**Background**

Builders of conveyors, door drives and paired lifting screws need a compact drive that turns two wheels or screws from one unit. They want it wired straight to a 24 V supply and a CANopen network, with no separate control cabinet. The product is a brushless DC worm gearmotor with a built-in CANopen drive and a double output shaft. Volume is 10,000 a year.

**Goals**

- Ratings: 24 V DC, 6.8 A, motor speed 3000 rpm, ratio 15:1, so 200 rpm at the output.
- Torque: 3.5 N m continuously, also from a cold start, and 7 N m for 2 s.
- Shaft loads: 350 N across either end at mid-key, together with 300 N along the shaft.
- Position: resolve the output to 1° or finer, and keep counting while the motor feed is off.
- Factory cost: at most 200 dollars.

**Constraints**

- Room: 260 mm long and 115 mm high, with the drive's own plugs but without the machine's cables. Mass: at most 3.5 kg.
- Duty: continuous, on a metal frame in a room of up to 40 °C, with dust and occasional splashes.
- Shaft ends: 12 mm, with DIN 6885 keys 4 x 4 x 16, reaching 33 mm beyond the side pilots.
- Side mounting, both sides: faces 56 mm apart, pilot 25 x 3.5 mm, four M4 on a 36 mm circle.
- End mounting: a face 35 mm from the output axis, four M5 on 30 x 50 mm.
- Machine cables: one 12-pin M16 plug for power and signals, one 5-pin A-coded M12 plug for the bus, pinned to CiA 303-1.
- The machine supplies logic and motor power separately, fuses the motor feed at 10 A and absorbs braking energy. It also provides any power-off holding.

# The design

### What the loads ask for

At 200 rpm, 3.5 N m is 73 W. The 6.8 A limit gives 163 W at the plug, so the worm must not waste much, least of all in cold grease.

The harder load is on the shaft. With 350 N at mid-key, 54 mm from the middle, and bearings at 13.4 and 14 mm, the near bearing carries 350 x 68 / 27.4 = 870 N.

### Getting 3.5 N m through a cold worm

The worm has a 15 mm pitch circle and normal module 1.5. I take friction as 0.13 cold, and efficiency as (cos 20° − μ tan γ) / (cos 20° + μ cot γ).

| Option for 15:1 | Lead angle γ | Result |
|---|---|---|
| 1 start, 15 teeth | 5.7° | 41% cold, so 0.41 x 15 x 0.41 = 2.5 N m: too little |
| **2 starts, 30 teeth** | 11.5° | 58% cold, so 3.55 N m before any drag |
| 3 starts, 45 teeth | 17.5° | wheel 12 mm larger in radius; axis distance and drum both grow, to about 128 mm high: too tall |

Two starts win. At 11.5° the worm does not lock itself, which the brief allows because the machine does the holding.

The wheel's pitch radius is 22.96 mm, so worm thrust is 3.5 / 0.02296 = 152 N, and 341 N at the 7.8 N m peak.

### Keeping the worm in mesh

A worm overhung 45 mm from the motor's front bearing would bend away under the peak side force of 177 N. The shaft is 8 mm thick for the outer 22.7 mm and 10 mm for the rest, so that is 177 / (3 x 206,000) x (22.7³ / 201 + (45³ − 22.7³) / 491) = 0.06 mm, nearly half the backlash of 0.14 mm. So the shaft runs on through the worm to a 685 bearing in the nose of the gear housing.

One bearing takes all thrust: a 6200 in the front shield, held on both rings by circlips. The 685 and the rear 608 float, the 608 against a wave spring, so heat growth loads nothing.

### The motor

- **Stator:** twelve teeth in a 75 mm stack of 150 sheets, 58 mm across, with four turns on each tooth.
- **Rotor:** ten poles, three neodymium rings on a steel core. The gap over the magnets is 0.5 mm, of which a shrunk sleeve fills 0.1 mm.
- **Torque:** an estimated 0.06 N m/A gives 0.41 N m at 6.8 A. At 3000 rpm the 18 W lost in the iron brake the rotor by 18 / 314 = 0.06 N m, so the worm gets 0.35 N m. Through cold grease that makes only 0.35 x 15 x 0.58 = 3.05 N m at the output. Until the grease is warm, the controller therefore lets the winding take 8 A, still holding the plug to 6.8 A, and the worm gets 8 x 0.06 − 0.06 = 0.42 N m.
- **Voltage:** the same constant gives 314 x 0.06 = 19 V at 3000 rpm, which leaves 5 V to drive current.

### Where the electronics go

A control box on top of the motor, even only 20 mm thick, brings the height to 30 + 31 + 32.5 + 20 = 114 mm before any plug, and adds a housing and a sealed joint. Boards across the axis behind the motor cost length, which we have: the whole is 234.5 mm long. One 65 mm extrusion then houses stator and boards.

The six transistors face a rib of the rear cap through a soft pad, so their heat leaves through the cap.

For position, an optical encoder would be finer than needed. Three Hall latches reading a ten-pole magnet would give 30 steps a motor turn and 450 an output turn, or 0.8°. After a reversal, backlash makes that 1.15°: too coarse. So three linear Hall sensors read the magnet, to a quarter step or 0.2°. They cost a little more than latches, and the cost limit decides for them over the encoder. The separate logic feed keeps them counting.

### Output shaft and gear housing

Two 6201 bearings carry the 12 mm shaft, one in the housing and one in the cover. Bending at the near bearing is 350 x 40.6 / 170 mm³ = 84 MPa, moderate for C45 without a notch. At peak the gears add up to √(174² + 167²) = 240 N to that bearing's 870 N, from 341 N along the worm, 130 N pushing the axes apart and 120 N along the shaft. The outer rings slide into their seats, so the wheel set goes in by hand. A shim in the cover sets 0.1 mm of end play.

The motor flange has three M5 screws. The head of a fourth, below the worm, would stand in the wall of the wheel drum. The shield's fourth tapped hole stays unused.

Zinc or aluminium for the gearbox? Aluminium is lighter, but zinc's dies last longer and its cycles are shorter. The mass limit leaves room for zinc, so cost decides. Zinc creeps when warm, so no metal ring relies on a press fit in it.

### Materials and processes at 10,000 a year

| Piece | Material | Process and what it asks |
|---|---|---|
| Gear housing, gear cover | zinc | die-cast with draft; 0.4 mm stock on machined faces |
| Front shield, rear cap, bearing carrier | aluminium A380 | die-cast; spigots and seats turned |
| Motor body | aluminium 6063-T6 | extruded with keyway and three screw ports, then bored |
| Output shaft | steel C45 | turned, key seats milled, journals ground |
| Motor shaft | 42CrMo4 | turned and ground between centres |
| Worm | 16MnCr5 | turned, case-hardened, flanks polished |
| Worm wheel | phosphor bronze | turned, broached, gaps milled |
| Rotor core, wheel spacer | 11SMnPb30 | turned |
| Laminations | M400-50A | stamped in a progressive die |
| End insulators | PA6-GF30 | injection moulded |
| Slot liners | PET laminate | die-cut, folded |
| Coils | copper | wound on the teeth |
| Three boards | FR4 | etched, placed, soldered |
| Cover gasket, thermal pad, label | fibre card, silicone, PET | die-cut |

Plunge hobbing is the natural way to cut a throated wheel. The hobbing machine at hand feeds only along the axis, so a small cutter mills the gaps in fine steps, with the wheel on an indexing plate. That is slower, and the surface must be run in.

Bearings, seals, keys, magnets, plugs and screws are bought.

### Timing without adjustment

The stator's key sits in the extruded keyway. The carrier that holds the logic board fits its three uneven screw ports one way only. A flat on the shaft sets the sensor magnet. The Hall sensors stand 96° apart, which is one pole pair (72°) plus a third (24°). No one has to set the timing by hand.

### Leads and sealing

No cable runs outside. Three phase leads pass the boards in open notches and end in a plug on the power board. The 12-pin plug's contacts are rated 5 A, so motor plus and ground use two pins each, at 3.4 A.

O-rings close both ends of the body, the gearbox flange and the bus plug. Flat gaskets lie under the gear cover and the main plug. Each output end has a lip seal behind a V-ring, and a further lip seal keeps grease out of the motor.

### Order of assembly and service

1. Bond the wound stator into the empty body; screw in the carrier from the rear.
2. Build the rotor with shield, worm and tip bearing, and slide it in from the front.
3. Add sensor magnet and boards from the rear, the plugs from outside, and then the cap.
4. Put the wheel set into the gear housing, turn the worm into mesh and tighten the flange screws. This comes before the cover, which would block the driver at one of them.
5. Grease, pick the shim, close the cover; fit V-rings and keys.

For service, the cap gives access to the boards. With gearbox, boards, sensor magnet and shield screws off, the rotor comes out to the front.

### Check against the brief

| Target | Verdict |
|---|---|
| 24 V, 15:1, 200 rpm | ratio met; 200 rpm to be tested, as the 19 V back voltage is an estimate |
| 3.5 N m continuous | to be tested from cold at 200 rpm: 8 A in the winding gives 0.42 x 15 x 0.58 = 3.65 N m, which leaves 0.15 N m for the drag of seals and bearings, or only 0.15 / (15 x 0.58) = 0.017 N m at the worm shaft; work that drag out before release, and fit a lighter input seal if it is more; 8 A against 19 V is 152 W of the plug's 163 W, which leaves 11 W for copper and bridge |
| 7 N m for 2 s | to be tested: 0.9 x 15 x 0.58 = 7.8 N m near standstill and, less the iron's drag, 7.3 N m at 200 rpm, at about 15 A, which the 10 A fuse must ride out: ask the buyer for a slow one |
| 350 N across, 300 N along | to be tested: bearing at 1,110 N is under the 6201's static 3,100 N; its life with the thrust, the shaft's fatigue (84 MPa by the bearing, 92 MPa at the wheel's key seat before its notch) and the castings' strength and creep must be worked out first |
| Position to 1° | met with the load from one side: 0.2°; not yet shown after a reversal: backlash makes 0.2 + 0.35 = 0.55°, which leaves 0.45°, or 0.18 mm at the wheel, for its running in and the end play of the worm's bearing, both still to be worked out |
| 260 x 115 mm | met: 234.5 x 103 mm |
| 3.5 kg | to be weighed: about 3.0 kg by estimate |
| 40 °C, continuous | to be tested: estimated rise under 50 K |
| Dust and splashes | to be tested |
| Mounting, shaft ends, plugs | met: side faces 56 mm apart, pilots 25 x 3.5 mm, four M4 on 36 mm; end face at 35 mm, four M5 on 30 x 50 mm; 12 mm shaft ends, 64.5 − 31.5 = 33 mm past the pilots, keys 4 x 4 x 16; 12-pin M16, 5-pin M12 with CAN on pins 3 to 5 |
| 200 dollars | not costed; served by castings, extrusion, Hall sensors and one gear stage |

Weak spots, which I accept unless marked open:

- Open: the milled wheel is dear and needs running in. Cost it against the 200 dollars, and have it plunge-hobbed elsewhere if it breaks them.
- The 0.5 mm sheets lose an estimated 18 W in the iron.
- Open: at peak, each motor contact carries 7.5 A for 2 s against its 5 A rating. The plug's maker must confirm this, or the buyer agree to a stronger plug.
- Gear backlash alone is 0.14 / 22.96 rad = 0.35° at the output.
- The motor body stands 4.5 mm proud of the side mounting faces, so a machine's plate must end short of the motor flange. Open: the buyer has yet to say whether it can.
- There is no brake and no braking resistor inside.

design.py (build123d, millimetres) builds the pieces and their assembly, and ends with product, the parts list, where each made piece names the folder of its shop programs. Its other words: bodies: what moves as one, the first standing still; joins: how the copies of a body hold; joints: a tree, each at 0 in the pose drawn; couples: gears, screws, belts and cables; order: each copy with the way it comes from, and how far; show: about six seconds of the product at work; stands: false if it is held, hung or bolted down; mounted: what a wall, door or bench holds; in_place: wound, tied or threaded where it sits; carries: the load of its use; yearly: how many are made in a year; spec: the ratings, loads, sizes and flows of such a product; drives: what moves each axis; harnesses: wires and cables with their ends, holds and runs, cut to length. Part 1 of 2:

FILE: design.py
"""Brushless DC worm gearmotor with built-in CANopen drive: 24 V, 6.8 A, 3000 rpm, 15:1, double output shaft."""
from math import acos, asin, atan2, cos, degrees, hypot, pi, radians, sin, sqrt, tan

from build123d import *


# ---------------------------------------------------------------- shop standards
STOCK = 0.4  # on the faces of die castings that are machined
DRAFT, CORE_DRAFT, BLEND = 1.5, 3, 1.5
PITCH = {2.5: 0.45, 3: 0.5, 4: 0.7, 5: 0.8}
CLEARANCE = {2.5: 2.7, 3: 3.2, 4: 4.5, 5: 5.5}
PAN_HEAD = {2.5: (5, 2.1, 2.4), 3: (5.6, 2.4, 2.8), 4: (8, 3.1, 3.9), 5: (9.5, 3.7, 4.5)}  # ISO 14583: across, high, recess
BUTTON_HEAD = {3: (6.9, 1.65, 2), 4: (7.6, 2.2, 2.5)}  # ISO 7380-2 M3 and ISO 7380-1 M4: across, high, socket
SUNK_HEAD_D = 7.5  # DIN 965 M4
PRESS, BEARING_FIT, SLIP = 0.03, 0.008, 0.04  # on the diameter, on the shaft
SEAT_FIT = 0.018  # for a fixed outer ring: P7, tight in aluminium up to 80 C, and pressed wet with a retaining compound that holds to 150 C
FLOATING_FIT = 0.02  # for an outer ring that slides: G7
KEYED_FIT = 0.012  # a hub whose torque goes through a key
LEAD_IN, THREAD_MOUTH = 0.5, 1.12  # a tapped hole is chamfered to this times its size
BOARD_T = 1.6

# ---------------------------------------------------------------- worm gearing
MODULE, PRESSURE_ANGLE, STARTS, TEETH, BACKLASH = 1.5, 20, 2, 30, 0.14
RATIO = TEETH / STARTS
WORM_PITCH_R, TIP_CLEARANCE = 7.5, 0.3
WORM_TIP_R, WORM_ROOT_R = WORM_PITCH_R + MODULE, WORM_PITCH_R - MODULE - TIP_CLEARANCE
WORM_L, WORM_HUB_R, WORM_HUB_END, WORM_BORE_R = 25, 5.6, 22.5, 4
WORM_FIT, WORM_END_PLAY = 0.024, 0.2  # the worm slides on, wet with retaining compound, until the pin finds the shaft's hole
WORM_PIN_Z, WORM_PIN_D, WORM_PIN_L = 17.5, 3, 12
LEAD_ANGLE = degrees(asin(STARTS * MODULE / (2 * WORM_PITCH_R)))
AXIAL_MODULE = MODULE / cos(radians(LEAD_ANGLE))
WORM_LEAD, THREAD_W, FLANK_SLOPE = STARTS * pi * AXIAL_MODULE, pi * AXIAL_MODULE / 2, tan(radians(PRESSURE_ANGLE))
WORM_ROOT_W = THREAD_W - 2 * (WORM_PITCH_R - WORM_ROOT_R) * FLANK_SLOPE
CENTRES, WHEEL_R, WHEEL_W, WHEEL_KEYWAY = 31, 25.4, 13, 7.8
WHEEL_RIM_W, WHEEL_HUB_R, END_RELIEF = 11, 11, 0.04
WHEEL_BORE_R = 6.01  # slides over the bearing's journal
WHEEL_PITCH_R, THROAT_R, HOB_R = TEETH * AXIAL_MODULE / 2, WORM_PITCH_R - MODULE, WORM_PITCH_R + 1.25 * MODULE

# ---------------------------------------------------------------- gearbox: x along the output shaft, from its middle
DRUM_R, DRUM_DRAFT, DRUM_END, DRUM_FLOOR = 30, 1, 23, 20
RIM_X, GASKET_T, COVER_X = 20.5, 0.3, 23.5
JOINT_X = RIM_X + GASKET_T
SPIGOT_R, SPIGOT_X = 27, 18
EAR_Y, EAR_Z, EAR_R, EAR_THREAD = 25.3, 19, 4.4, 6.5
EAR_CORE_R, EAR_CORE_LENGTHS = 2.2, (9, 28, 14, 28)  # the ears are cored from the far side
EAR_PIN_LENGTHS = (EAR_THREAD, 12, 12, 12)  # the first stops short of the worm tunnel
EARS = [(i * EAR_Y, j * EAR_Z) for i in (1, -1) for j in (1, -1)]
BOSS_R, SIDE_X, PILOT_R, PILOT_X = 26, 28, 12.5, 31.5  # side mounting faces: pilot 25, 4 x M4 on a circle of 36
SIDE_HOLE_R, SIDE_THREAD = 18, 6
RECESS_R, RECESS_X, SHAFT_HOLE_R = 8.5, 29.5, 6.5
DATE_MARK_RADII, DATE_MARK_DEPTH = (2.5, 1.4), 0.2
HUB_R, HUB_FLOOR, HUB_MOAT_R, SIDE_BOSS_R, SIDE_BOSS_X = 18.4, 25.3, 23.2, 3.6, 18.5
OUT_BEARING, OUT_BEARING_X = (12, 32, 10), 9  # 6201
OUT_SEAT_R = (OUT_BEARING[1] + FLOATING_FIT) / 2  # the outer rings slide in, so wheel set and cover go on and off by hand
OUT_SEAL, OUT_SEAL_X = (12, 19, 5), 22.5
OUT_SHOULDER_X, OUT_SHOULDER_R, OUT_SEAL_FLOOR = OUT_BEARING_X + OUT_BEARING[2], 13.5, OUT_SEAL_X + OUT_SEAL[2]
NOSE_Y, NOSE_R, NOSE_ROUND, WAIST_Y, WAIST_R, NECK_R, NECK_ROUND = -34, 13.4, 5.5, -15, 15.3, 17.4, 10
TUNNEL_WALL, TUNNEL_FLARE = 2.5, [(13.1, -7), (13.4, 0), (13.8, 8), (14.3, 17)]  # inner radius along y
FLANGE_R, FLANGE_FRONT, FLANGE_Y, FLANGE_HOLE_R = 31.5, 33.6, 36.5, 25
FLANGE_ANGLES = (0, 90, 180)
SEAT_Y, SEAT_W, SEAT_FROM, SEAT_DRAFT = 31, 14, 18, 0.55
WEB_T = 3  # between drum and flange
FLANGE_RING, FLANGE_RING_R, FLANGE_RING_DEPTH, REGISTER_DEPTH = (32, 1), 17.4, 0.8, 3
TIP_BEARING, TIP_BEARING_Y, TIP_SEAT_L, TIP_BOSS_R = (5, 11, 5), -23, 6.5, 8  # 685, floating in the nose
TIP_SEAT_R = (TIP_BEARING[1] + FLOATING_FIT) / 2
FOOT_Y, FOOT_X, FOOT_Z, FOOT_THREAD = -35, 15, 25, 7  # end mounting face: 4 x M5 on 30 x 50
FOOT_HOLES = [(i * FOOT_X, j * FOOT_Z) for i in (1, -1) for j in (1, -1)]
UPPER_FOOT_R, UPPER_FOOT_END, LOWER_FOOT_R, LOWER_FOOT_END = 4.9, -22, 4.6, -3
FOOT_ROUND = 1.2
POCKET_W, POCKET_H, POCKET_DEPTH, POCKET_RIB, POCKET_RIB_SUNK = 20.5, 5.2, 18.5, 2, 1.5
OUT_R, OUT_END, OUT_CHAMFER = 6, 64.5, 1
COLLAR_R, SPACER_BORE_R = 8, 6.1
SHIM, END_PLAY = (22, 32, 0.5), 0.1  # behind the outer ring in the cover, picked at closing to leave this end play
SPACER_L = OUT_BEARING_X - WHEEL_W / 2 - SHIM[2] - END_PLAY
KEY_W, KEY_L, KEY_X, KEY_DEPTH, KEY_LEAN = 4, 16, 54, 2.5, 10  # DIN 6885 A
KEY_SEAT_W = KEY_W - 0.02  # P9
WHEEL_KEY_L = 12
V_RING_R, V_RING_END = 8.1, 35
DRUM_SWELL = RIM_X * tan(radians(DRUM_DRAFT))
AXIS_Z = DRUM_R + DRUM_SWELL

# ---------------------------------------------------------------- motor: z along its shaft, rearward from its face
BODY_HALF, TOP_HALF, SIDE_HALF, CORNER_ROUND, EDGE_ROUND = 32.5, 22.5, 12, 4.2, 1
SHIELD_T, BODY_L, CAP_T = 7, 150, 6
BODY_END = SHIELD_T + BODY_L
CORNER_X, CORNER_Y, CORNER_THREAD = 19.8, 28.3, 12
CORNERS = [(i * CORNER_X, j * CORNER_Y) for i in (1, -1) for j in (1, -1)]
NOTCH_X, NOTCH_Y, NOTCH_ROUND, LUG_T = 15.2, 23.4, 4, 3
BORE_R, REAR_BORE_R, RAW_BORE_R, LEDGE_L = 29, 28.5, 27.5, 6
KEYWAY_W, KEYWAY_R, KEYWAY_ANGLE, KEYWAY_PLAY = 3.3, 28.7, 270, 0.2  # extruded; it times the stator to the Hall sensors
PORT_R, PORT_D, PORT_MOUTH, PORT_BOSS_R = 24.3, 2.7, 1.4, 3.2  # extruded screw ports for M3
PORT_ANGLES = (90, 200, 340)  # uneven, so that the carrier fits one way only
PORTS = [polar(PORT_R, a) for a in PORT_ANGLES]
CAP_PIN_AT, CAP_PIN_D, CAP_PIN_L, CAP_PIN_IN = polar(32.5, 40), 2, 14, 4  # a cap the wrong way round stands on it, clear of the boards
CAP_PIN_HOLE_D, CAP_PIN_HOLE_L = 2.3, CAP_PIN_L - CAP_PIN_IN + 1.5
BODY_RING, BODY_RING_R, BODY_RING_DEPTH = (58, 1), 30.4, 0.8
MOTOR_PILOT_R, MOTOR_PILOT_L, SHIELD_THREAD = 16, 2, 9.8
SHIELD_WALL, SHIELD_SPIGOT_END, SHIELD_HUB_R, SHIELD_HUB_END, SHIELD_SPOKE, RIM_WALL = 3.5, 13, 18, 15.8, 8, 2.5
IN_SEAL, IN_LIP_R, IN_LIP_END, IN_SHOULDER_R = (10, 20, 4), 9, 3.3, 12.5
FRONT_BEARING, FRONT_BEARING_Z = (10, 30, 9), 4  # 6200 with C3 clearance
FRONT_BEARING_END = FRONT_BEARING_Z + FRONT_BEARING[2]
BORE_CLIP_R, BORE_CLIP_T, BORE_GROOVE_W = 15.7, 1.2, 1.3  # DIN 472 for 30
SHAFT_CLIP_R, SHAFT_CLIP_T, SHAFT_GROOVE_W = 4.8, 1, 1.1  # DIN 471 for 10
REAR_BEARING, REAR_BEARING_Z = (8, 22, 7), 105  # 608
WAVE_R, WAVE_T, WAVE_FITTED, WAVE_PRELOAD = (8, 10.8), 0.25, 1.5, 0.3
WAVE_Z = REAR_BEARING_Z + REAR_BEARING[2]

# stator: 12 teeth, 4 turns each, 4 coils in series a phase, in star; 0.06 N m/A
SLOTS, STACK_Z, STACK_L, SHEET_T = 12, 21.5, 75, 0.5
SHEETS, STACK_END = round(STACK_L / SHEET_T), STACK_Z + STACK_L
STATOR_R, STATOR_BORE_R, TOOTH_W, SHOE_U, YOKE_U, SLOT_MOUTH, SLOT_ROUND = BORE_R - 0.04, 16, 4.6, 17.2, 25.3, 2, 0.55
PEG_R, PEG_HOLE_D, PEG_D, PEG_L, PEGS = 26.4, 1.6, 1.5, 2, 6
WELD_NOTCH_R = 0.8
INSULATOR_R, INSULATOR_T, INSULATOR_H, INSULATOR_RIM, GUARD_U, GUARD_H = 27.2, 1, 6, 1.6, 16.2, 5
STATOR_KEY_FROM, STATOR_KEY_TO = INSULATOR_R - INSULATOR_RIM + 0.4, KEYWAY_R - KEYWAY_PLAY
LINER_T, LINER_FROM = 0.25, 17.4
WIRE_D, TURNS, TURN_PITCH, COIL_FROM, COIL_HALF, COIL_OVERHANG, COIL_TAIL = 1.2, 4, 1.6, 18.3, 3.2, 0.75, 8.6
COIL_TO = COIL_FROM + (TURNS - 0.5) * TURN_PITCH
TOOTH_ANGLES = [k * 360 / SLOTS for k in range(SLOTS)]
STAR_Z, STAR_R, STAR_HOLE_R, TAIL_HOLE_D, PHASE_PAD_R = STACK_END + INSULATOR_H, 27, 15.8, 1.5, 21.3
PHASE_PADS = [polar(PHASE_PAD_R, a) for a in (255, 270, 285)]

# rotor: ten poles, magnetised on the finished rotor in a fixture that holds it by the flat on its tail
AIR_GAP, CORE_R, RINGS = 0.5, 13, 3
GLUE_LINE, SLEEVE_T = 0.1, 0.1  # tough elastic adhesive, cured at 80 C, takes up the core's growth; a shrunk sleeve shuts the rings in
RING_L = STACK_L / RINGS
CORE_SEAT_R, ROTOR_COLLAR_R = 6, 6.75
CORE_FIT, CORE_LAND, RELIEF_R = 0.039, 8, 5.85  # H7/s6: the core is pressed on two lands, with up to 13 kN
SENSOR_MAGNET, SENSOR_MAGNET_Z, SENSOR_RECESS = (6, 20, 4), 118, (8, 1.2)
SENSOR_HUB_D = 10  # the magnet is moulded on a brass hub, which alone bears the screw's 0.6 N m
TAIL_FLAT, TAIL_THREAD = 2.5, 7  # the flat sets the sensor magnet's poles in line with the rotor's
SENSOR_SCREW_Z = SENSOR_MAGNET_Z + SENSOR_MAGNET[2] - SENSOR_RECESS[1]
WORM_Z = -FLANGE_Y
TIP_SHOULDER_R, TIP_SHOULDER_Z = 3.25, WORM_Z + TIP_BEARING_Y
TIP_Z, TAIL_Z = TIP_SHOULDER_Z - TIP_BEARING[2] - 0.5, SENSOR_SCREW_Z - 0.2

# bearing carrier and boards
CARRIER_R, CARRIER_FRONT, CARRIER_BACK, CARRIER_LAND_R, CARRIER_HUB_R, CARRIER_HUB_Z, CARRIER_HOLE_R = 28.3, 113, 116, 20.5, 14, 104, 7
WINDOW_W, WINDOW_Y = 15, -17  # open at the rim, for the phase leads with their plug
POST_AT, POST_R, POST_THREAD = 16.3, 3.2, 8
POSTS = [(i * POST_AT, j * POST_AT) for i in (1, -1) for j in (1, -1)]
HALL_SENSOR_R, HALL_ANGLES = 8, (177, 273, 9)  # each on the axis of its phase; 96 degrees are a pole pair and a third
BOARD_R, LOGIC_Z, SPACER_H, SPACER_D, SPACER_BORE, SPACER_SPIGOT = 28, 124, 10, 6, 3.3, (4.2, 1.4)
POWER_Z = LOGIC_Z + BOARD_T + SPACER_H
POWER_TOP = POWER_Z + BOARD_T
LEAD_NOTCH_W, LEAD_NOTCH_Y, LEAD_NOTCH_ANGLES = 13, 23, (0, 90, 270)  # for the leads, and to draw the boards out past both plugs
STACKER_Y, STACKER_WAYS, STACKER_PITCH, SOCKET_H = 8, 12, 1.27, 4.5
PHASE_SOCKET_Y = -15.3
FEED_SOCKET, SIGNAL_SOCKET, BUS_SOCKET = (-16, 7.5), (-2, 5.3), (12, 5.3)
FET, FET_Y, FET_PITCH = (5, 6, 1), -7, 6.5
FETS = [((k - 2.5) * FET_PITCH, FET_Y) for k in range(6)]
PAD_L, PAD_W, PAD_T, PAD_SQUEEZE = 38, 5, 2, 0.5
RIB_Z = POWER_TOP + FET[2] + PAD_T - PAD_SQUEEZE
CAP_WALL, CAP_SPIGOT_L = 2.5, 2

# plugs and label
PLUG_Z, PLATE_W, PLATE_T, PLATE_ROUND, PLUG_SCREWS, PLUG_GASKET_T = 144.5, 25, 1.5, 2, 20, 0.4
PLUG_R, PLUG_THREAD_R, PLUG_MOUTH_R, PLUG_H = 7.2, 8, 6.1, 9  # IEC 61076-2-106, M16 x 0.75
PLUG_NECK_R, PLUG_HOLE_D, PLUG_BACK, CUP_L, PLUG_THREAD = 6, 12.5, 4, 2, 3.8
PLUG_KEY_ANGLE, PLUG_PIN_R = 150, 4.1
PLUG_PINS = {name: (PLUG_PIN_R, PLUG_KEY_ANGLE + 27 + 34 * k) for k, name in enumerate("ABCDEFGHJK")} | {"L": (1.4, PLUG_KEY_ANGLE), "M": (1.4, PLUG_KEY_ANGLE + 180)}
BUS_R, BUS_H = 6, 13  # IEC 61076-2-101, M12 x 1, A-coded
BUS_AF, BUS_HEX_H, BUS_MOUTH_R, BUS_RING = 17, 3.5, 4.2, (12, 1)
BUS_PINS = {str(k + 1): (2.5, -45 + 90 * k) for k in range(4)} | {"5": (0, 0)}  # the key lies between pins 1 and 2
LABEL_W, LABEL_L, LABEL_T, LABEL_ROUND, LABEL_Z = 34.5, 58, 0.1, 1.5, 39


# ---------------------------------------------------------------- sketches that several pieces use
def turned(point, angle):
    """A point (x, y, and its corner radius if it has one), turned about the origin."""
    c, s = polar(1, angle)
    return point[0] * c - point[1] * s, point[0] * s + point[1] * c, *point[2:]


def outline(points, plane=Plane.XY):
    """A face through corners (u, v) or (u, v, radius)."""
    if sum(a[0] * b[1] - a[1] * b[0] for a, b in zip(points, points[1:] + points[:1])) < 0:
        points = points[::-1]
    with BuildSketch(plane) as face:
        Polygon(*[p[:2] for p in points], align=None)
        for radius in sorted({p[2] for p in points if len(p) > 2}):
            corners = face.vertices()
            fillet([min(corners, key=lambda v: hypot(v.X - p[0], v.Y - p[1])) for p in points if p[2:] == (radius,)], radius)
    return face.sketch


def half_section(points, axis=Axis.Z):
    """Corners (radius, place along the axis) of a round piece, as the face to revolve."""
    radial = Vector(1, 0, 0) if abs(axis.direction.Z) > 0.5 else Vector(0, 0, -1)
    return outline(points, Plane(axis.position, x_dir=radial, z_dir=radial.cross(axis.direction)))


def ring_section(bore_r, r, length, edge):
    """A plain ring from z = 0 with its four edges broken."""
    return [(bore_r + edge, 0), (r - edge, 0), (r, edge), (r, length - edge), (r - edge, length), (bore_r + edge, length), (bore_r, length - edge), (bore_r, edge)]


def drill_depth(d, thread):
    """To the point of the 140 degree tap drill."""
    return thread + 1.6 * PITCH[d] + (d - PITCH[d]) / 2 * tan(radians(20))


def tapped_hole(d, thread, axis):
    core, mouth = (d - PITCH[d]) / 2, THREAD_MOUTH * d / 2
    return half_section([(0, -1), (mouth, -1), (mouth, 0), (d / 2, mouth - d / 2), (d / 2, thread), (core, thread), (core, thread + 1.6 * PITCH[d]), (0, drill_depth(d, thread))], axis)


def blind_hole(d, depth, axis):
    """depth: to the point of a 118 degree drill."""
    return half_section([(0, -1), (d / 2, -1), (d / 2, depth - d / 2 * tan(radians(31))), (0, depth)], axis)


def cored_hole(d, depth, axis):
    """The tapered lead that the die leaves for a tap drill."""
    r = (d - PITCH[d]) / 2 - 0.1
    return half_section([(0, -1), (r, -1), (r - (depth + 1) * tan(radians(2)), depth), (0, depth)], axis)


def body_corners():
    quarter = [(BODY_HALF, SIDE_HALF, EDGE_ROUND), (TOP_HALF, BODY_HALF, CORNER_ROUND)]
    half = quarter + [(-x, y, r) for x, y, r in quarter[::-1]]
    return half + [(-x, -y, r) for x, y, r in half]


def corner_notches(z):
    """The four recesses for the corner screws' heads in shield and cap."""
    far = BODY_HALF + 5
    corners = [(NOTCH_X, NOTCH_Y, NOTCH_ROUND), (far, NOTCH_Y), (far, far), (NOTCH_X, far)]
    return [outline([(i * p[0], j * p[1], *p[2:]) for p in corners], Plane.XY.offset(z)).face() for i in (1, -1) for j in (1, -1)]


def drum_outline(plane, swell=0.0):
    """The wheel drum with its four screw ears."""
    with BuildSketch(plane) as face:
        Circle(DRUM_R + swell)
        with Locations(*EARS):
            Circle(EAR_R + swell)
        fillet([v for v in face.vertices() if abs(hypot(v.X, v.Y) - DRUM_R - swell) < 1e-3 and abs(v.Y) > 1], 2.5 - swell)
    return face.sketch


def hexalobe(d, z):
    with BuildSketch(Plane.XY.offset(z)) as face:
        Circle(d / 2)
        with PolarLocations(0.55 * d, 6):
            Circle(0.19 * d, mode=Mode.SUBTRACT)
    return face.sketch


# ---------------------------------------------------------------- gearbox
WORM_AXIS = Axis((0, 0, CENTRES), (0, 1, 0))
FAR_AXIS = Axis((0, 0, 0), (-1, 0, 0))
EAR_AXES = [Axis((RIM_X, y, z), (-1, 0, 0)) for y, z in EARS]
FOOT_AXES = [Axis((x, FOOT_Y, z), (0, 1, 0)) for x, z in FOOT_HOLES]
UPPER_FOOT_AXES, LOWER_FOOT_AXES = FOOT_AXES[::2], FOOT_AXES[1::2]
SIDE_HOLES = [polar(SIDE_HOLE_R, 45 + 90 * k) for k in range(4)]
FAR_SIDE_AXES = [Axis((-SIDE_X, y, z), (1, 0, 0)) for y, z in SIDE_HOLES]
COVER_AXES = [Axis((x, y, SIDE_X), (0, 0, -1)) for x, y in SIDE_HOLES]
FLANGE_HOLES = [(x, CENTRES + z) for x, z in (polar(FLANGE_HOLE_R, a) for a in FLANGE_ANGLES)]

# Cover and far side of the housing carry the same hub.
HUB_CAST_INSIDE = [(HUB_MOAT_R, HUB_FLOOR, 0.8), (HUB_R + 0.5, HUB_FLOOR, 0.8), (HUB_R, OUT_BEARING_X, 0.5), (OUT_SEAT_R - 0.3, OUT_BEARING_X),
                   (OUT_SEAT_R - 0.6, OUT_SHOULDER_X - STOCK, 0.5), (OUT_SHOULDER_R, OUT_SHOULDER_X - STOCK), (OUT_SHOULDER_R - 0.2, OUT_SEAL_X, 0.8),
                   (OUT_SEAL[1] / 2 - 0.3, OUT_SEAL_X), (OUT_SEAL[1] / 2 - 0.5, OUT_SEAL_FLOOR - STOCK, 0.5), (SHAFT_HOLE_R + 0.1, OUT_SEAL_FLOOR - STOCK), (SHAFT_HOLE_R, RECESS_X)]
HUB_CAST_OUTSIDE = [(RECESS_R - 0.1, RECESS_X), (RECESS_R, PILOT_X), (PILOT_R + 0.3, PILOT_X), (PILOT_R + STOCK, SIDE_X + STOCK, 0.5), (BOSS_R - 0.2, SIDE_X + STOCK)]
HUB_BORES = [(0, OUT_BEARING_X - 1), (OUT_SEAT_R + LEAD_IN + 1, OUT_BEARING_X - 1), (OUT_SEAT_R, OUT_BEARING_X + LEAD_IN), (OUT_SEAT_R, OUT_SHOULDER_X),
             (OUT_SEAL[1] / 2 + LEAD_IN + 1, OUT_SHOULDER_X), (OUT_SEAL[1] / 2 + LEAD_IN + 1, OUT_SEAL_X - 1), (OUT_SEAL[1] / 2, OUT_SEAL_X + LEAD_IN),
             (OUT_SEAL[1] / 2, OUT_SEAL_FLOOR), (0, OUT_SEAL_FLOOR)]
SIDE_FACING = [(PILOT_R - 1.3, PILOT_X + 1), (PILOT_R, PILOT_X - 0.3), (PILOT_R, SIDE_X), (BOSS_R + 1, SIDE_X), (BOSS_R + 1, PILOT_X + 1)]


def foot_outline(z, r):
    """A foot seen from the front: round at its two holes, and drafted both ways from the parting at x = 0."""
    with BuildSketch(Plane.XZ.offset(STOCK - FOOT_Y)) as face:
        dx, dz = polar(r, 90 - DRUM_DRAFT)
        ridge = dz + (FOOT_X + dx) * tan(radians(DRUM_DRAFT))
        with BuildLine():
            for s in (1, -1):
                Polyline((-FOOT_X - dx, z + s * dz), (0, z + s * ridge), (FOOT_X + dx, z + s * dz))
                ThreePointArc((s * (FOOT_X + dx), z + dz), (s * (FOOT_X + r), z), (s * (FOOT_X + dx), z - dz))
        make_face()
    return face.sketch


def worm_tunnel():
    """Nose, tunnel and motor flange with its three screw seats, and the upper foot."""
    seat_plane = Plane((0, SEAT_Y, CENTRES), x_dir=(1, 0, 0), z_dir=(0, -1, 0))
    with BuildPart() as seats:
        with BuildSketch(seat_plane.offset(0.2)):
            with PolarLocations(FLANGE_HOLE_R - 1, len(FLANGE_ANGLES), angular_range=270):
                Trapezoid(SEAT_W + 0.3, 20, 90 - DRAFT, rotation=-90)
        extrude(amount=SEAT_Y - FLANGE_FRONT - 1, taper=-15)
        fillet(seats.edges().group_by(Axis.Y)[0], 0.8)
    with BuildPart() as foot:
        extrude(foot_outline(FOOT_Z, UPPER_FOOT_R), amount=UPPER_FOOT_END - FOOT_Y + STOCK, both=True)
        fillet(foot.faces().sort_by(Axis.Y)[-1].edges(), 2.5)
    with BuildPart() as tunnel:
        revolve(half_section([(0, NOSE_Y), (NOSE_R, NOSE_Y, NOSE_ROUND), (WAIST_R, WAIST_Y, 60), (NECK_R, FLANGE_FRONT - 0.5, NECK_ROUND),
                              (FLANGE_R + 5, FLANGE_FRONT + 0.2), (FLANGE_R + 5, FLANGE_Y + STOCK), (0, FLANGE_Y + STOCK)], WORM_AXIS), WORM_AXIS)
        add(foot.part)
        fillet(tunnel.edges(Select.NEW), BLEND)
        split(bisect_by=Plane.XZ.offset(STOCK - FOOT_Y), keep=Keep.BOTTOM)
        fillet(tunnel.faces().sort_by(Axis.Y)[0].edges(), FOOT_ROUND)
        add(seats.part)
        fillet(tunnel.edges(Select.NEW), 1)
        # the rim, which the seats run out to
        revolve(half_section([(FLANGE_R, 0), (FLANGE_R, FLANGE_Y + 1), (FLANGE_R + 6, FLANGE_Y + 1), (FLANGE_R + 6, 0)], WORM_AXIS), WORM_AXIS, mode=Mode.SUBTRACT)
        fillet(tunnel.edges(Select.NEW).filter_by_position(Axis.Y, 0, FLANGE_Y), 0.6)
        for angle in FLANGE_ANGLES:
            slope = tan(radians(SEAT_DRAFT)) * abs(cos(radians(angle)))
            floor = [(r, SEAT_Y + (r - FLANGE_HOLE_R) * slope) for r in (SEAT_FROM, FLANGE_R + 1)]
            notch = outline(floor + [(r, SEAT_Y - NECK_ROUND) for r, _ in floor[::-1]], Plane.XY.offset(CENTRES))
            extrude(notch.rotate(WORM_AXIS, -angle), amount=SEAT_W, both=True, mode=Mode.SUBTRACT)
    return tunnel.part


def housing_skin():
    with BuildPart() as skin:
        parting = drum_outline(Plane.YZ, DRUM_SWELL)
        extrude(parting, amount=-DRUM_END, taper=DRAFT)
        fillet(skin.faces().sort_by(Axis.X)[0].edges(), 2.5)
        extrude(parting, amount=RIM_X + STOCK, taper=DRUM_DRAFT)
        revolve(half_section([(0, RECESS_X), *HUB_CAST_OUTSIDE, (BOSS_R + 0.3, DRUM_END - 1), (0, DRUM_END - 1)], FAR_AXIS), FAR_AXIS)
        extrude(foot_outline(-FOOT_Z, LOWER_FOOT_R), amount=LOWER_FOOT_END - FOOT_Y + STOCK, dir=(0, 1, 0))
        fillet(skin.faces().sort_by(Axis.Y)[0].edges(), FOOT_ROUND)
        add(worm_tunnel())
        fillet([e for e in skin.edges(Select.NEW) if abs((e @ 0.5).Y) < EAR_Z], 0.6)
        extrude(outline([(DRUM_R - 8, 1), (FLANGE_Y - 1, 1), (FLANGE_Y - 1, EAR_Z), (DRUM_R - 8, EAR_Z)], Plane.YZ), amount=WEB_T / 2, both=True)
    return skin.part


def wheel_room():
    """What the die's core leaves in the drum."""
    with BuildPart() as room:
        revolve(half_section([(0, -RIM_X - 1), (SPIGOT_R - 0.3, -RIM_X - 1), (SPIGOT_R - 1.1, DRUM_FLOOR, 1), (HUB_MOAT_R + 0.3, DRUM_FLOOR, 0.8), *HUB_CAST_INSIDE,
                              (SHAFT_HOLE_R - 0.1, RECESS_X + 1), (0, RECESS_X + 1)], FAR_AXIS), FAR_AXIS)
        with BuildSketch(Plane.YZ.offset(-SIDE_X)):
            with Locations(*SIDE_HOLES):
                Circle(SIDE_BOSS_R + 0.4)
        extrude(amount=SIDE_X - SIDE_BOSS_X, taper=CORE_DRAFT, mode=Mode.SUBTRACT)
    return room.part


def worm_room():
    """What the die's long slide leaves in the tunnel."""
    floor, seat_end = NOSE_Y + TUNNEL_WALL, TIP_BEARING_Y - TIP_SEAT_L + STOCK
    with BuildPart() as room:
        revolve(half_section([(0, floor), (TIP_SEAT_R - 1.6, floor), (TIP_SEAT_R - 1.5, seat_end), (TIP_SEAT_R - 0.5, seat_end), (TIP_SEAT_R - 0.3, TIP_BEARING_Y),
                              (TIP_BOSS_R, TIP_BEARING_Y, 0.5), (TIP_BOSS_R + 0.3, floor, 0.8), (NOSE_R - TUNNEL_WALL + 0.2, floor, 1.5), (WAIST_R - TUNNEL_WALL, WAIST_Y),
                              *TUNNEL_FLARE, (MOTOR_PILOT_R - 0.5, FLANGE_Y + 1), (0, FLANGE_Y + 1)], WORM_AXIS), WORM_AXIS)
    return room.part


def foot_pocket():
    """The pocket in the lower foot, with its sunk rib."""
    with BuildPart() as pocket:
        with BuildSketch(Plane.XZ.offset(1 - FOOT_Y)):
            with Locations((0, -FOOT_Z)):
                RectangleRounded(POCKET_W, POCKET_H, 0.9)
        extrude(amount=-POCKET_DEPTH - 1, taper=2)
        rib = [(POCKET_RIB / 2, FOOT_Y + POCKET_RIB_SUNK), (POCKET_RIB / 2 + 0.5, FOOT_Y + POCKET_DEPTH + 1)]
        extrude(outline(rib + [(-x, y) for x, y in rib[::-1]], Plane.XY.offset(-FOOT_Z)), amount=POCKET_H, both=True, mode=Mode.SUBTRACT)
    return pocket.part


def ear_cores():
    with BuildPart() as cores:
        for ear, length in zip(EARS, EAR_CORE_LENGTHS):
            with BuildSketch(Plane.YZ.offset(-DRUM_END - 1)):
                with Locations(ear):
                    Circle(EAR_CORE_R)
            extrude(amount=length + 1, taper=DRAFT)
    return cores.part


def make_gear_housing():
    with BuildPart() as housing:
        add(housing_skin())
        for room in (wheel_room(), worm_room(), foot_pocket(), ear_cores()):
            add(room, mode=Mode.SUBTRACT)
        # joint face and register of the cover
        extrude(drum_outline(Plane.YZ.offset(RIM_X), 0.5), amount=1, mode=Mode.SUBTRACT)
        revolve(half_section([(0, SPIGOT_X - 0.5), (SPIGOT_R, SPIGOT_X - 0.5), (SPIGOT_R, RIM_X - 0.3), (SPIGOT_R + 1.3, RIM_X + 1), (0, RIM_X + 1)], Axis.X), Axis.X, mode=Mode.SUBTRACT)
        for cut in (HUB_BORES, SIDE_FACING):
            revolve(half_section(cut, FAR_AXIS), FAR_AXIS, mode=Mode.SUBTRACT)
        # motor face with register and O-ring seat, and the seat of the tip bearing
        ring_y = FLANGE_Y - FLANGE_RING_DEPTH
        revolve(half_section([(0, FLANGE_Y - REGISTER_DEPTH), (MOTOR_PILOT_R, FLANGE_Y - REGISTER_DEPTH), (MOTOR_PILOT_R, ring_y), (FLANGE_RING_R, ring_y), (FLANGE_RING_R, FLANGE_Y),
                              (FLANGE_R + 1, FLANGE_Y), (FLANGE_R + 1, FLANGE_Y + 1), (0, FLANGE_Y + 1)], WORM_AXIS), WORM_AXIS, mode=Mode.SUBTRACT)
        revolve(half_section(seat_cut(TIP_SEAT_R, TIP_BEARING_Y, TIP_BEARING_Y - TIP_SEAT_L), WORM_AXIS), WORM_AXIS, mode=Mode.SUBTRACT)
        with BuildSketch(Plane.XZ.offset(-FLANGE_Y - 1)):
            with Locations(*FLANGE_HOLES):
                Circle(CLEARANCE[5] / 2)
        extrude(amount=FLANGE_Y - SEAT_Y + 2, mode=Mode.SUBTRACT)
        with BuildSketch(Plane.XZ.offset(-FOOT_Y)):
            Rectangle(4 * FOOT_X, 4 * FOOT_Z)
        extrude(amount=1, mode=Mode.SUBTRACT)
        for d, thread, axes in ((4, EAR_THREAD, EAR_AXES), (4, SIDE_THREAD, FAR_SIDE_AXES), (5, FOOT_THREAD, FOOT_AXES)):
            for axis in axes:
                revolve(tapped_hole(d, thread, axis), axis, mode=Mode.SUBTRACT)
        for axis in LOWER_FOOT_AXES:
            revolve(cored_hole(5, POCKET_DEPTH, axis), axis, mode=Mode.SUBTRACT)
        for axis, length in zip(EAR_AXES, EAR_PIN_LENGTHS):
            revolve(cored_hole(4, length, axis), axis, mode=Mode.SUBTRACT)
    return housing.part


def cover_casting():
    with BuildPart() as cover:
        extrude(drum_outline(Plane.XY.offset(JOINT_X - STOCK)), amount=COVER_X - JOINT_X + STOCK, taper=DRAFT)
        fillet(cover.faces().sort_by(Axis.Z)[-1].edges(), 0.4)
        Cylinder(BOSS_R - 1, 2 * PILOT_X, mode=Mode.SUBTRACT)
        revolve(half_section([*HUB_CAST_INSIDE, *HUB_CAST_OUTSIDE, (BOSS_R + 0.3, COVER_X - 1), (SPIGOT_R + 0.5, JOINT_X + 1), (SPIGOT_R + 0.3, SPIGOT_X), (HUB_MOAT_R + 1, SPIGOT_X, 0.5)]), Axis.Z)
        fillet(cover.faces().filter_by(Plane.XY).filter_by_position(Axis.Z, COVER_X - 0.05, COVER_X + 0.05)[0].inner_wires()[0].edges(), 0.8)
        with BuildSketch(Plane.XY.offset(HUB_FLOOR + 1)):
            with Locations(*SIDE_HOLES):
                Circle(SIDE_BOSS_R + 0.3)
        extrude(amount=SIDE_BOSS_X - HUB_FLOOR - 1, taper=CORE_DRAFT)
        for step, r in enumerate(DATE_MARK_RADII, 1):
            with BuildSketch(Plane.XY.offset(SIDE_X - step * DATE_MARK_DEPTH)):
                with Locations((0, SIDE_HOLE_R)):
                    Circle(r)
            extrude(amount=1, mode=Mode.SUBTRACT)
        for axis in COVER_AXES:
            revolve(cored_hole(4, SIDE_THREAD, axis), axis, mode=Mode.SUBTRACT)
    return cover.part


COVER_SPIGOT = [(SPIGOT_R - SLIP / 2 - LEAD_IN - 1, SPIGOT_X - 1), (SPIGOT_R - SLIP / 2, SPIGOT_X + LEAD_IN), (SPIGOT_R - SLIP / 2, JOINT_X), (DRUM_R + 8, JOINT_X), (DRUM_R + 8, SPIGOT_X - 1)]


def make_gear_cover():
    with BuildPart() as cover:
        add(cover_casting())
        for cut in (HUB_BORES, SIDE_FACING, COVER_SPIGOT):
            revolve(half_section(cut), Axis.Z, mode=Mode.SUBTRACT)
        with Locations(*[(x, y, COVER_X) for x, y in EARS]):
            CounterSinkHole(CLEARANCE[4] / 2, SUNK_HEAD_D / 2, depth=4, counter_sink_angle=90)
        for axis in COVER_AXES:
            revolve(tapped_hole(4, SIDE_THREAD, axis), axis, mode=Mode.SUBTRACT)
    return cover.part


def make_cover_gasket():
    with BuildPart() as gasket:
        extrude(drum_outline(Plane.XY), amount=GASKET_T)
        Hole(SPIGOT_R)
        with Locations(*EARS):
            Hole(CLEARANCE[4] / 2)
    return gasket.part


def output_shaft_section():
    end, journal, seat = OUT_R, OUT_R + BEARING_FIT / 2, WHEEL_BORE_R + KEYED_FIT / 2
    outer = [(journal, OUT_SHOULDER_X + 1), (end, OUT_SHOULDER_X + 2), (end, OUT_END - OUT_CHAMFER), (end - OUT_CHAMFER, OUT_END), (0, OUT_END)]
    middle = [(journal, -OUT_BEARING_X), (COLLAR_R, -OUT_BEARING_X), (COLLAR_R, -WHEEL_W / 2), (seat, -WHEEL_W / 2), (seat, WHEEL_W / 2), (journal, WHEEL_W / 2 + 1)]
    return [(r, -z) for r, z in outer[::-1]] + middle + outer


KEY_SEATS = [(-KEY_X, KEY_L), (0, WHEEL_KEY_L), (KEY_X, KEY_L)]


def make_output_shaft():
    with BuildPart() as shaft:
        revolve(half_section(output_shaft_section()), Axis.Z)
        with BuildSketch(Plane.YZ.offset(OUT_R - KEY_DEPTH)):
            for z, length in KEY_SEATS:
                with Locations((0, z)):
                    SlotOverall(length, KEY_SEAT_W, rotation=90)
        extrude(amount=KEY_W, mode=Mode.SUBTRACT)
    return shaft.part


def gap_root(z):
    return CENTRES - sqrt(HOB_R ** 2 - z ** 2)


def gap_flank(r, z, side):
    """The angle to which a hob of the worm's form opens a gap of the wheel, at radius r and height z, as the two roll together."""
    reach, angles = acos(gap_root(z) / r), []
    for a in (reach * k / 100 for k in range(-100, 101)):
        height = CENTRES - r * cos(a)
        half = (THREAD_W + BACKLASH) / 2 + (WORM_PITCH_R - hypot(height, z)) * FLANK_SLOPE + END_RELIEF * (2 * z / WHEEL_RIM_W) ** 4
        along = side * half + WORM_LEAD * atan2(z, height) / (2 * pi)
        angles.append(degrees(a + (along - r * sin(a)) / WHEEL_PITCH_R))
    return max(angles) if side > 0 else min(angles)


def tooth_gap(z):
    """The section at height z of the gap that lies half a pitch from +x."""
    radii = [gap_root(z) + (WHEEL_R + 0.2 - gap_root(z)) * (k / 6) ** 1.5 for k in range(7)]
    with BuildSketch(Plane.XY.offset(z)) as gap:
        with BuildLine():
            left, right = ([polar(r, 180 / TEETH + gap_flank(r, z, side)) for r in radii] for side in (1, -1))
            Spline(left)
            Spline(right)
            Line(left[0], right[0])
            Line(left[-1], right[-1])
        make_face()
    return gap.sketch.face()


WHEEL_SIDE = [(WHEEL_BORE_R, WHEEL_W / 2 - LEAD_IN), (WHEEL_BORE_R + LEAD_IN, WHEEL_W / 2), (WHEEL_HUB_R, WHEEL_W / 2), (WHEEL_HUB_R + 1, WHEEL_RIM_W / 2),
              (WHEEL_R - LEAD_IN, WHEEL_RIM_W / 2), (WHEEL_R, WHEEL_RIM_W / 2 - LEAD_IN)]


def make_worm_wheel():
    """Tips, flanks and roots wrap the worm, which bears along a line across the rim."""
    # the gaps are milled in steps of 0.05 that wear off in running in, in place of plunge hobbing
    with BuildPart() as gap:
        loft([tooth_gap(k * (WHEEL_RIM_W + 0.4) / 8) for k in range(-4, 5)])
    with BuildPart() as wheel:
        revolve(half_section(WHEEL_SIDE + [(r, -z) for r, z in WHEEL_SIDE[::-1]]), Axis.Z)
        Torus(CENTRES, THROAT_R, mode=Mode.SUBTRACT)
        with PolarLocations(0, TEETH):
            add(gap.part, mode=Mode.SUBTRACT)
        Box(WHEEL_KEYWAY, KEY_W, WHEEL_W + 2, align=(Align.MIN, Align.CENTER, Align.CENTER), mode=Mode.SUBTRACT)
    return wheel.part


def make_wheel_spacer():
    with BuildPart() as spacer:
        revolve(half_section(ring_section(SPACER_BORE_R, COLLAR_R, SPACER_L, 0.1)), Axis.Z)
    return spacer.part


WORM_OUTSIDE = [(WORM_TIP_R - 1.5, -WORM_L / 2), (WORM_TIP_R, 1.5 - WORM_L / 2), (WORM_TIP_R, WORM_L / 2 - 1.5), (WORM_TIP_R - 1.5, WORM_L / 2),
                (WORM_HUB_R, WORM_L / 2), (WORM_HUB_R, WORM_HUB_END - LEAD_IN), (WORM_HUB_R - LEAD_IN, WORM_HUB_END)]
WORM_INSIDE = [(WORM_BORE_R + LEAD_IN, WORM_HUB_END), (WORM_BORE_R, WORM_HUB_END - LEAD_IN), (WORM_BORE_R, LEAD_IN - WORM_L / 2), (WORM_BORE_R + LEAD_IN, -WORM_L / 2)]


def make_worm():
    # the flanks are finish-turned, case-hardened and then polished to Ra 0.2, in place of thread grinding
    top = WORM_TIP_R + 0.3
    wide = WORM_ROOT_W / 2 + (top - WORM_ROOT_R) * FLANK_SLOPE
    with BuildPart() as groove:
        with BuildLine() as turn:
            Helix(WORM_LEAD, WORM_LEAD, WORM_PITCH_R)
        sweep(half_section([(WORM_ROOT_R, -WORM_ROOT_W / 2), (top, -wide), (top, wide), (WORM_ROOT_R, WORM_ROOT_W / 2)]), turn.wire(), is_frenet=True)
    with BuildPart() as worm:
        revolve(half_section(WORM_OUTSIDE + WORM_INSIDE).rotate(Axis.Z, 40), Axis.Z)
        for k in range(-2 * STARTS, 2 * STARTS):
            with Locations((0, 0, k * WORM_LEAD / STARTS)):
                add(groove.part, mode=Mode.SUBTRACT)
        with Locations(Plane.YZ.shift_origin((0, 0, WORM_PIN_Z))):
            Cylinder(WORM_PIN_D / 2, 2 * WORM_TIP_R, mode=Mode.SUBTRACT)
    return worm.part


# ---------------------------------------------------------------- motor housing
SHIELD_AXES = [Axis((*polar(FLANGE_HOLE_R, 90 * k), 0), (0, 0, 1)) for k in range(4)]
SEAL_FLOOR = IN_SEAL[2] - MOTOR_PILOT_L
BEYOND = 40  # a radius outside the body's corners


def shield_casting():
    with BuildPart() as shield:
        extrude(outline(body_corners(), Plane.XY.offset(SHIELD_T + STOCK)), amount=-SHIELD_T - 2 * STOCK, taper=2)
        extrude(corner_notches(-1), amount=SHIELD_T - LUG_T + 1, taper=CORE_DRAFT, mode=Mode.SUBTRACT)
        fillet(shield.edges(Select.NEW) + shield.faces().sort_by(Axis.Z)[0].edges(), 1)
        revolve(half_section([(0, -MOTOR_PILOT_L), (MOTOR_PILOT_R + 0.3, -MOTOR_PILOT_L), (MOTOR_PILOT_R + 0.5, 1), (BORE_R + 0.6, 1), (BORE_R + 0.3, SHIELD_SPIGOT_END),
                              (SHIELD_HUB_R - 0.2, SHIELD_SPIGOT_END), (SHIELD_HUB_R - 0.3, SHIELD_HUB_END), (0, SHIELD_HUB_END)]), Axis.Z)
        revolve(half_section([(0, -MOTOR_PILOT_L - 1), (IN_SEAL[1] / 2 - 0.25, -MOTOR_PILOT_L - 1), (IN_SEAL[1] / 2 - 0.5, SEAL_FLOOR - STOCK), (IN_LIP_R, SEAL_FLOOR - STOCK),
                              (IN_LIP_R + 0.1, IN_LIP_END), (IN_SHOULDER_R, IN_LIP_END), (IN_SHOULDER_R + 0.1, FRONT_BEARING_Z + STOCK), (FRONT_BEARING[1] / 2 - 0.75, FRONT_BEARING_Z + STOCK, 0.8),
                              (FRONT_BEARING[1] / 2 - 0.25, SHIELD_HUB_END + 1), (0, SHIELD_HUB_END + 1)]), Axis.Z, mode=Mode.SUBTRACT)
        with BuildSketch(Plane.XY.offset(SHIELD_SPIGOT_END + 1)) as pockets:
            Circle(BORE_R - RIM_WALL)
            Circle(SHIELD_HUB_R, mode=Mode.SUBTRACT)
            with PolarLocations(0, 2, angular_range=180):
                Rectangle(2 * BORE_R, SHIELD_SPOKE, mode=Mode.SUBTRACT)
            fillet(pockets.vertices(), 2)
        extrude(amount=SHIELD_WALL - SHIELD_SPIGOT_END - 1, taper=CORE_DRAFT, mode=Mode.SUBTRACT)
        fillet(shield.edges().filter_by(Plane.XY).filter_by_position(Axis.Z, SHIELD_WALL - 0.05, SHIELD_WALL + 0.05), 1)
        for axis in SHIELD_AXES:
            revolve(cored_hole(5, SHIELD_THREAD - 1, axis), axis, mode=Mode.SUBTRACT)
    return shield.part


def spigot_cut(r, face, end):
    """What the lathe takes off round a spigot of radius r that stands from face to end."""
    way, r = (1 if end > face else -1), r - SLIP / 2
    return [(r - 0.3 - 1, end + way), (r, end - way * 0.3), (r, face), (BEYOND, face), (BEYOND, end + way)]


def seat_cut(r, mouth, floor):
    """A bored seat with its lead-in."""
    way = 1 if mouth > floor else -1
    return [(r + LEAD_IN + 1, mouth + way), (r, mouth - way * LEAD_IN), (r, floor), (0, floor), (0, mouth + way)]


SHIELD_PILOT, SHIELD_SPIGOT = spigot_cut(MOTOR_PILOT_R, 0, -MOTOR_PILOT_L), spigot_cut(BORE_R, SHIELD_T, SHIELD_SPIGOT_END)
SHIELD_SEAL_SEAT, SHIELD_BEARING_SEAT = seat_cut(IN_SEAL[1] / 2, -MOTOR_PILOT_L, SEAL_FLOOR), seat_cut((FRONT_BEARING[1] - SEAT_FIT) / 2, SHIELD_HUB_END, FRONT_BEARING_Z)


def make_front_shield():
    with BuildPart() as shield:
        add(shield_casting())
        for cut in (SHIELD_PILOT, SHIELD_SPIGOT, SHIELD_SEAL_SEAT, SHIELD_BEARING_SEAT):
            revolve(half_section(cut), Axis.Z, mode=Mode.SUBTRACT)
        with BuildSketch(Plane.XY.offset(FRONT_BEARING_END)):
            Circle(BORE_CLIP_R)
        extrude(amount=BORE_GROOVE_W, mode=Mode.SUBTRACT)
        with Locations(*CORNERS):
            Hole(CLEARANCE[4] / 2)
        for axis in SHIELD_AXES:
            revolve(tapped_hole(5, SHIELD_THREAD, axis), axis, mode=Mode.SUBTRACT)
    return shield.part


# Boring leaves the screw ports only in the ledge that the carrier lies on.
BODY_FRONT_BORE = [(BODY_RING_R, SHIELD_T - 1), (BODY_RING_R, SHIELD_T + BODY_RING_DEPTH), (BORE_R + 0.2, SHIELD_T + BODY_RING_DEPTH), (BORE_R, SHIELD_T + BODY_RING_DEPTH + LEAD_IN),
                   (BORE_R, STACK_END), (RAW_BORE_R + 0.1, STACK_END), (RAW_BORE_R + 0.1, CARRIER_FRONT - LEDGE_L)]
BODY_REAR_BORE = [(BODY_RING_R, BODY_END + 1), (BODY_RING_R, BODY_END - BODY_RING_DEPTH), (REAR_BORE_R, BODY_END - BODY_RING_DEPTH), (REAR_BORE_R, CARRIER_BACK + 1),
                  (CARRIER_R, CARRIER_BACK), (CARRIER_R, CARRIER_FRONT)]
PLUG_SCREW_HOLES = [(i * PLUG_SCREWS / 2, j * PLUG_SCREWS / 2) for i in (1, -1) for j in (1, -1)]
PLUG_FACE = Plane((0, BODY_HALF, PLUG_Z), x_dir=(-1, 0, 0), z_dir=(0, 1, 0))
BUS_FACE = Plane((BODY_HALF, 0, PLUG_Z), x_dir=(0, 1, 0), z_dir=(1, 0, 0))


def body_void():
    """The extrusion's hollow, with its keyway and three screw ports."""
    with BuildSketch() as void:
        Circle(RAW_BORE_R)
        for angle in PORT_ANGLES:
            with PolarLocations(PORT_R - PORT_D + PORT_BOSS_R + 1, 1, angle):
                RectangleRounded(2 * PORT_BOSS_R + 2, 2 * PORT_BOSS_R, 2, mode=Mode.SUBTRACT)
            with PolarLocations(PORT_R, 1, angle):
                Circle(PORT_D / 2)
                Rectangle(PORT_BOSS_R, PORT_MOUTH, align=(Align.MAX, Align.CENTER))
        with PolarLocations(KEYWAY_R - 2, 1, KEYWAY_ANGLE):
            RectangleRounded(4, KEYWAY_W, 0.3)
    return void.sketch


def make_motor_body():
    pin_axis = Axis((*CAP_PIN_AT, BODY_END), (0, 0, -1))
    with BuildPart() as body:
        extrude(outline(body_corners(), Plane.XY.offset(SHIELD_T)), amount=BODY_L)
        extrude(body_void(), amount=BODY_END, mode=Mode.SUBTRACT)
        with BuildSketch():
            with Locations(*CORNERS):
                Circle((4 - PITCH[4]) / 2)
        extrude(amount=BODY_END, mode=Mode.SUBTRACT)
        revolve(blind_hole(CAP_PIN_HOLE_D, CAP_PIN_HOLE_L, pin_axis), pin_axis, mode=Mode.SUBTRACT)
        for bore in (BODY_FRONT_BORE, BODY_REAR_BORE):
            revolve(half_section([(0, bore[0][1]), *bore, (0, bore[-1][1])]), Axis.Z, mode=Mode.SUBTRACT)
        with BuildSketch(Plane.XY.offset(SHIELD_T), Plane.XY.offset(BODY_END - CORNER_THREAD)):
            with Locations(*CORNERS):
                Circle(4 / 2)
        extrude(amount=CORNER_THREAD, mode=Mode.SUBTRACT)
        with BuildSketch(PLUG_FACE):
            Circle(PLUG_HOLE_D / 2)
        with BuildSketch(BUS_FACE):
            Circle(BUS_R)
        extrude(amount=-10, mode=Mode.SUBTRACT)
        # blind, so that no thread leads past the gasket
        for hole in PLUG_SCREW_HOLES:
            axis = Axis(PLUG_FACE.from_local_coords(hole), -PLUG_FACE.z_dir)
            revolve(tapped_hole(2.5, PLUG_THREAD, axis), axis, mode=Mode.SUBTRACT)
    return body.part

def cap_casting():
    floor = CAP_T - CAP_WALL
    with BuildPart() as cap:
        extrude(outline(body_corners(), Plane.XY.offset(-STOCK)), amount=CAP_T + STOCK, taper=2)
        extrude(corner_notches(CAP_T + 1), amount=LUG_T - CAP_T - 1, taper=CORE_DRAFT, mode=Mode.SUBTRACT)
        fillet(cap.faces().sort_by(Axis.Z)[-1].edges(), 0.8)
        revolve(half_section([(0, -CAP_SPIGOT_L), (REAR_BORE_R + 0.3, -CAP_SPIGOT_L), (REAR_BORE_R + 0.5, 1), (0, 1)]), Axis.Z)
        revolve(half_section([(0, -CAP_SPIGOT_L - 1), (REAR_BORE_R - 1.4, -CAP_SPIGOT_L - 1), (REAR_BORE_R - 1.7, 0), (REAR_BORE_R - 2, floor, 1.5), (0, floor)]), Axis.Z, mode=Mode.SUBTRACT)
        # the rib that cools the transistors
        height = floor + BODY_END - RIB_Z
        swell = height * tan(radians(DRAFT))
        with BuildSketch(Plane.XY.offset(floor)):
            with Locations((0, FET_Y)):
                RectangleRounded(PAD_L + 2 * swell, PAD_W + 2 * swell, 1 + swell)
        extrude(amount=-height, taper=DRAFT)
        fillet(cap.faces().filter_by(Plane.XY).filter_by_position(Axis.Z, floor - 0.05, floor + 0.05)[0].inner_wires()[0].edges(), 1)
    return cap.part


CAP_SPIGOT = spigot_cut(REAR_BORE_R, 0, -CAP_SPIGOT_L)


def make_rear_cap():
    pin_axis = Axis((*CAP_PIN_AT, 0), (0, 0, 1))
    with BuildPart() as cap:
        add(cap_casting())
        revolve(blind_hole(CAP_PIN_D, CAP_PIN_IN + 0.6, pin_axis), pin_axis, mode=Mode.SUBTRACT)
        revolve(half_section(CAP_SPIGOT), Axis.Z, mode=Mode.SUBTRACT)
        with Locations(*CORNERS):
            Hole(CLEARANCE[4] / 2)
    return cap.part


def carrier_casting():
    web, land, post_h = CARRIER_FRONT + STOCK, CARRIER_FRONT - STOCK, LOGIC_Z + STOCK - CARRIER_BACK
    with BuildPart() as carrier:
        revolve(half_section([(CARRIER_HOLE_R, CARRIER_BACK), (CARRIER_HOLE_R + 0.2, WAVE_Z + WAVE_FITTED - STOCK), (REAR_BEARING[1] / 2 - 0.75, WAVE_Z + WAVE_FITTED - STOCK, 0.8),
                              (REAR_BEARING[1] / 2 - 0.3, CARRIER_HUB_Z), (CARRIER_HUB_R - 0.3, CARRIER_HUB_Z, 0.5), (CARRIER_HUB_R, web, 1.5),
                              (CARRIER_LAND_R - 0.8, web), (CARRIER_LAND_R, land), (CARRIER_R + 0.3, land), (CARRIER_R + 0.5, CARRIER_BACK)]), Axis.Z)
        with BuildSketch(Plane.XY.offset(CARRIER_BACK)):
            with Locations(*POSTS):
                Circle(POST_R + post_h * tan(radians(2)))
        extrude(amount=post_h, taper=2)
        with BuildSketch(Plane.XY.offset(land)):
            with Locations((0, WINDOW_Y)):
                RectangleRounded(WINDOW_W, CARRIER_R, 2, align=(Align.CENTER, Align.MAX))
        extrude(amount=CARRIER_BACK - land, taper=CORE_DRAFT, mode=Mode.SUBTRACT)
    return carrier.part


CARRIER_SEAT = seat_cut((REAR_BEARING[1] + FLOATING_FIT) / 2, CARRIER_HUB_Z, WAVE_Z + WAVE_FITTED)
CARRIER_RIM = [(CARRIER_LAND_R - 1, CARRIER_FRONT), (CARRIER_R - SLIP / 2 - 0.4, CARRIER_FRONT), (CARRIER_R - SLIP / 2, CARRIER_FRONT + 0.4), (CARRIER_R - SLIP / 2, CARRIER_BACK + 0.8)]


def make_bearing_carrier():
    with BuildPart() as carrier:
        add(carrier_casting())
        for cut in (CARRIER_SEAT, [*CARRIER_RIM, (BEYOND, CARRIER_RIM[-1][1]), (BEYOND, CARRIER_HUB_Z), (CARRIER_RIM[0][0], CARRIER_HUB_Z)]):
            revolve(half_section(cut), Axis.Z, mode=Mode.SUBTRACT)
        split(bisect_by=Plane.XY.offset(LOGIC_Z), keep=Keep.BOTTOM)
        for x, y in POSTS:
            axis = Axis((x, y, LOGIC_Z), (0, 0, -1))
            revolve(tapped_hole(3, POST_THREAD, axis), axis, mode=Mode.SUBTRACT)
        with Locations(*[(x, y, CARRIER_BACK) for x, y in PORTS]):
            Hole(CLEARANCE[3] / 2)
    return carrier.part


def make_label():
    with BuildPart() as label:
        with BuildSketch():
            RectangleRounded(LABEL_W, LABEL_L, LABEL_ROUND)
        extrude(amount=LABEL_T)
    return label.part


def make_thermal_pad():
    with BuildPart() as pad:
        with BuildSketch():
            RectangleRounded(PAD_L, PAD_W, 1)
        extrude(amount=PAD_T)
    return pad.part


# ---------------------------------------------------------------- stator and rotor
HALF_SLOT = 180 / SLOTS


def slot_corners():
    """One slot about +x, open to the bore."""
    shoe_back = (SHOE_U - SLOT_MOUTH / 2 * sin(radians(HALF_SLOT))) / cos(radians(HALF_SLOT))
    side = [(STATOR_BORE_R - 1, -SLOT_MOUTH / 2), (shoe_back, -SLOT_MOUTH / 2), turned((SHOE_U, TOOTH_W / 2), -HALF_SLOT), turned((YOKE_U, TOOTH_W / 2, SLOT_ROUND), -HALF_SLOT)]
    return side + [(p[0], -p[1], *p[2:]) for p in side[::-1]]


def make_lamination():
    slot = outline(slot_corners())
    with BuildPart() as sheet:
        with BuildSketch():
            Circle(STATOR_R)
            Circle(STATOR_BORE_R, mode=Mode.SUBTRACT)
            with PolarLocations(0, SLOTS, HALF_SLOT):
                add(slot, mode=Mode.SUBTRACT)
            with PolarLocations(PEG_R, PEGS):
                Circle(PEG_HOLE_D / 2, mode=Mode.SUBTRACT)
            with PolarLocations(STATOR_R, PEGS, 180 / PEGS):
                Circle(WELD_NOTCH_R, mode=Mode.SUBTRACT)
        extrude(amount=SHEET_T)
    return sheet.part
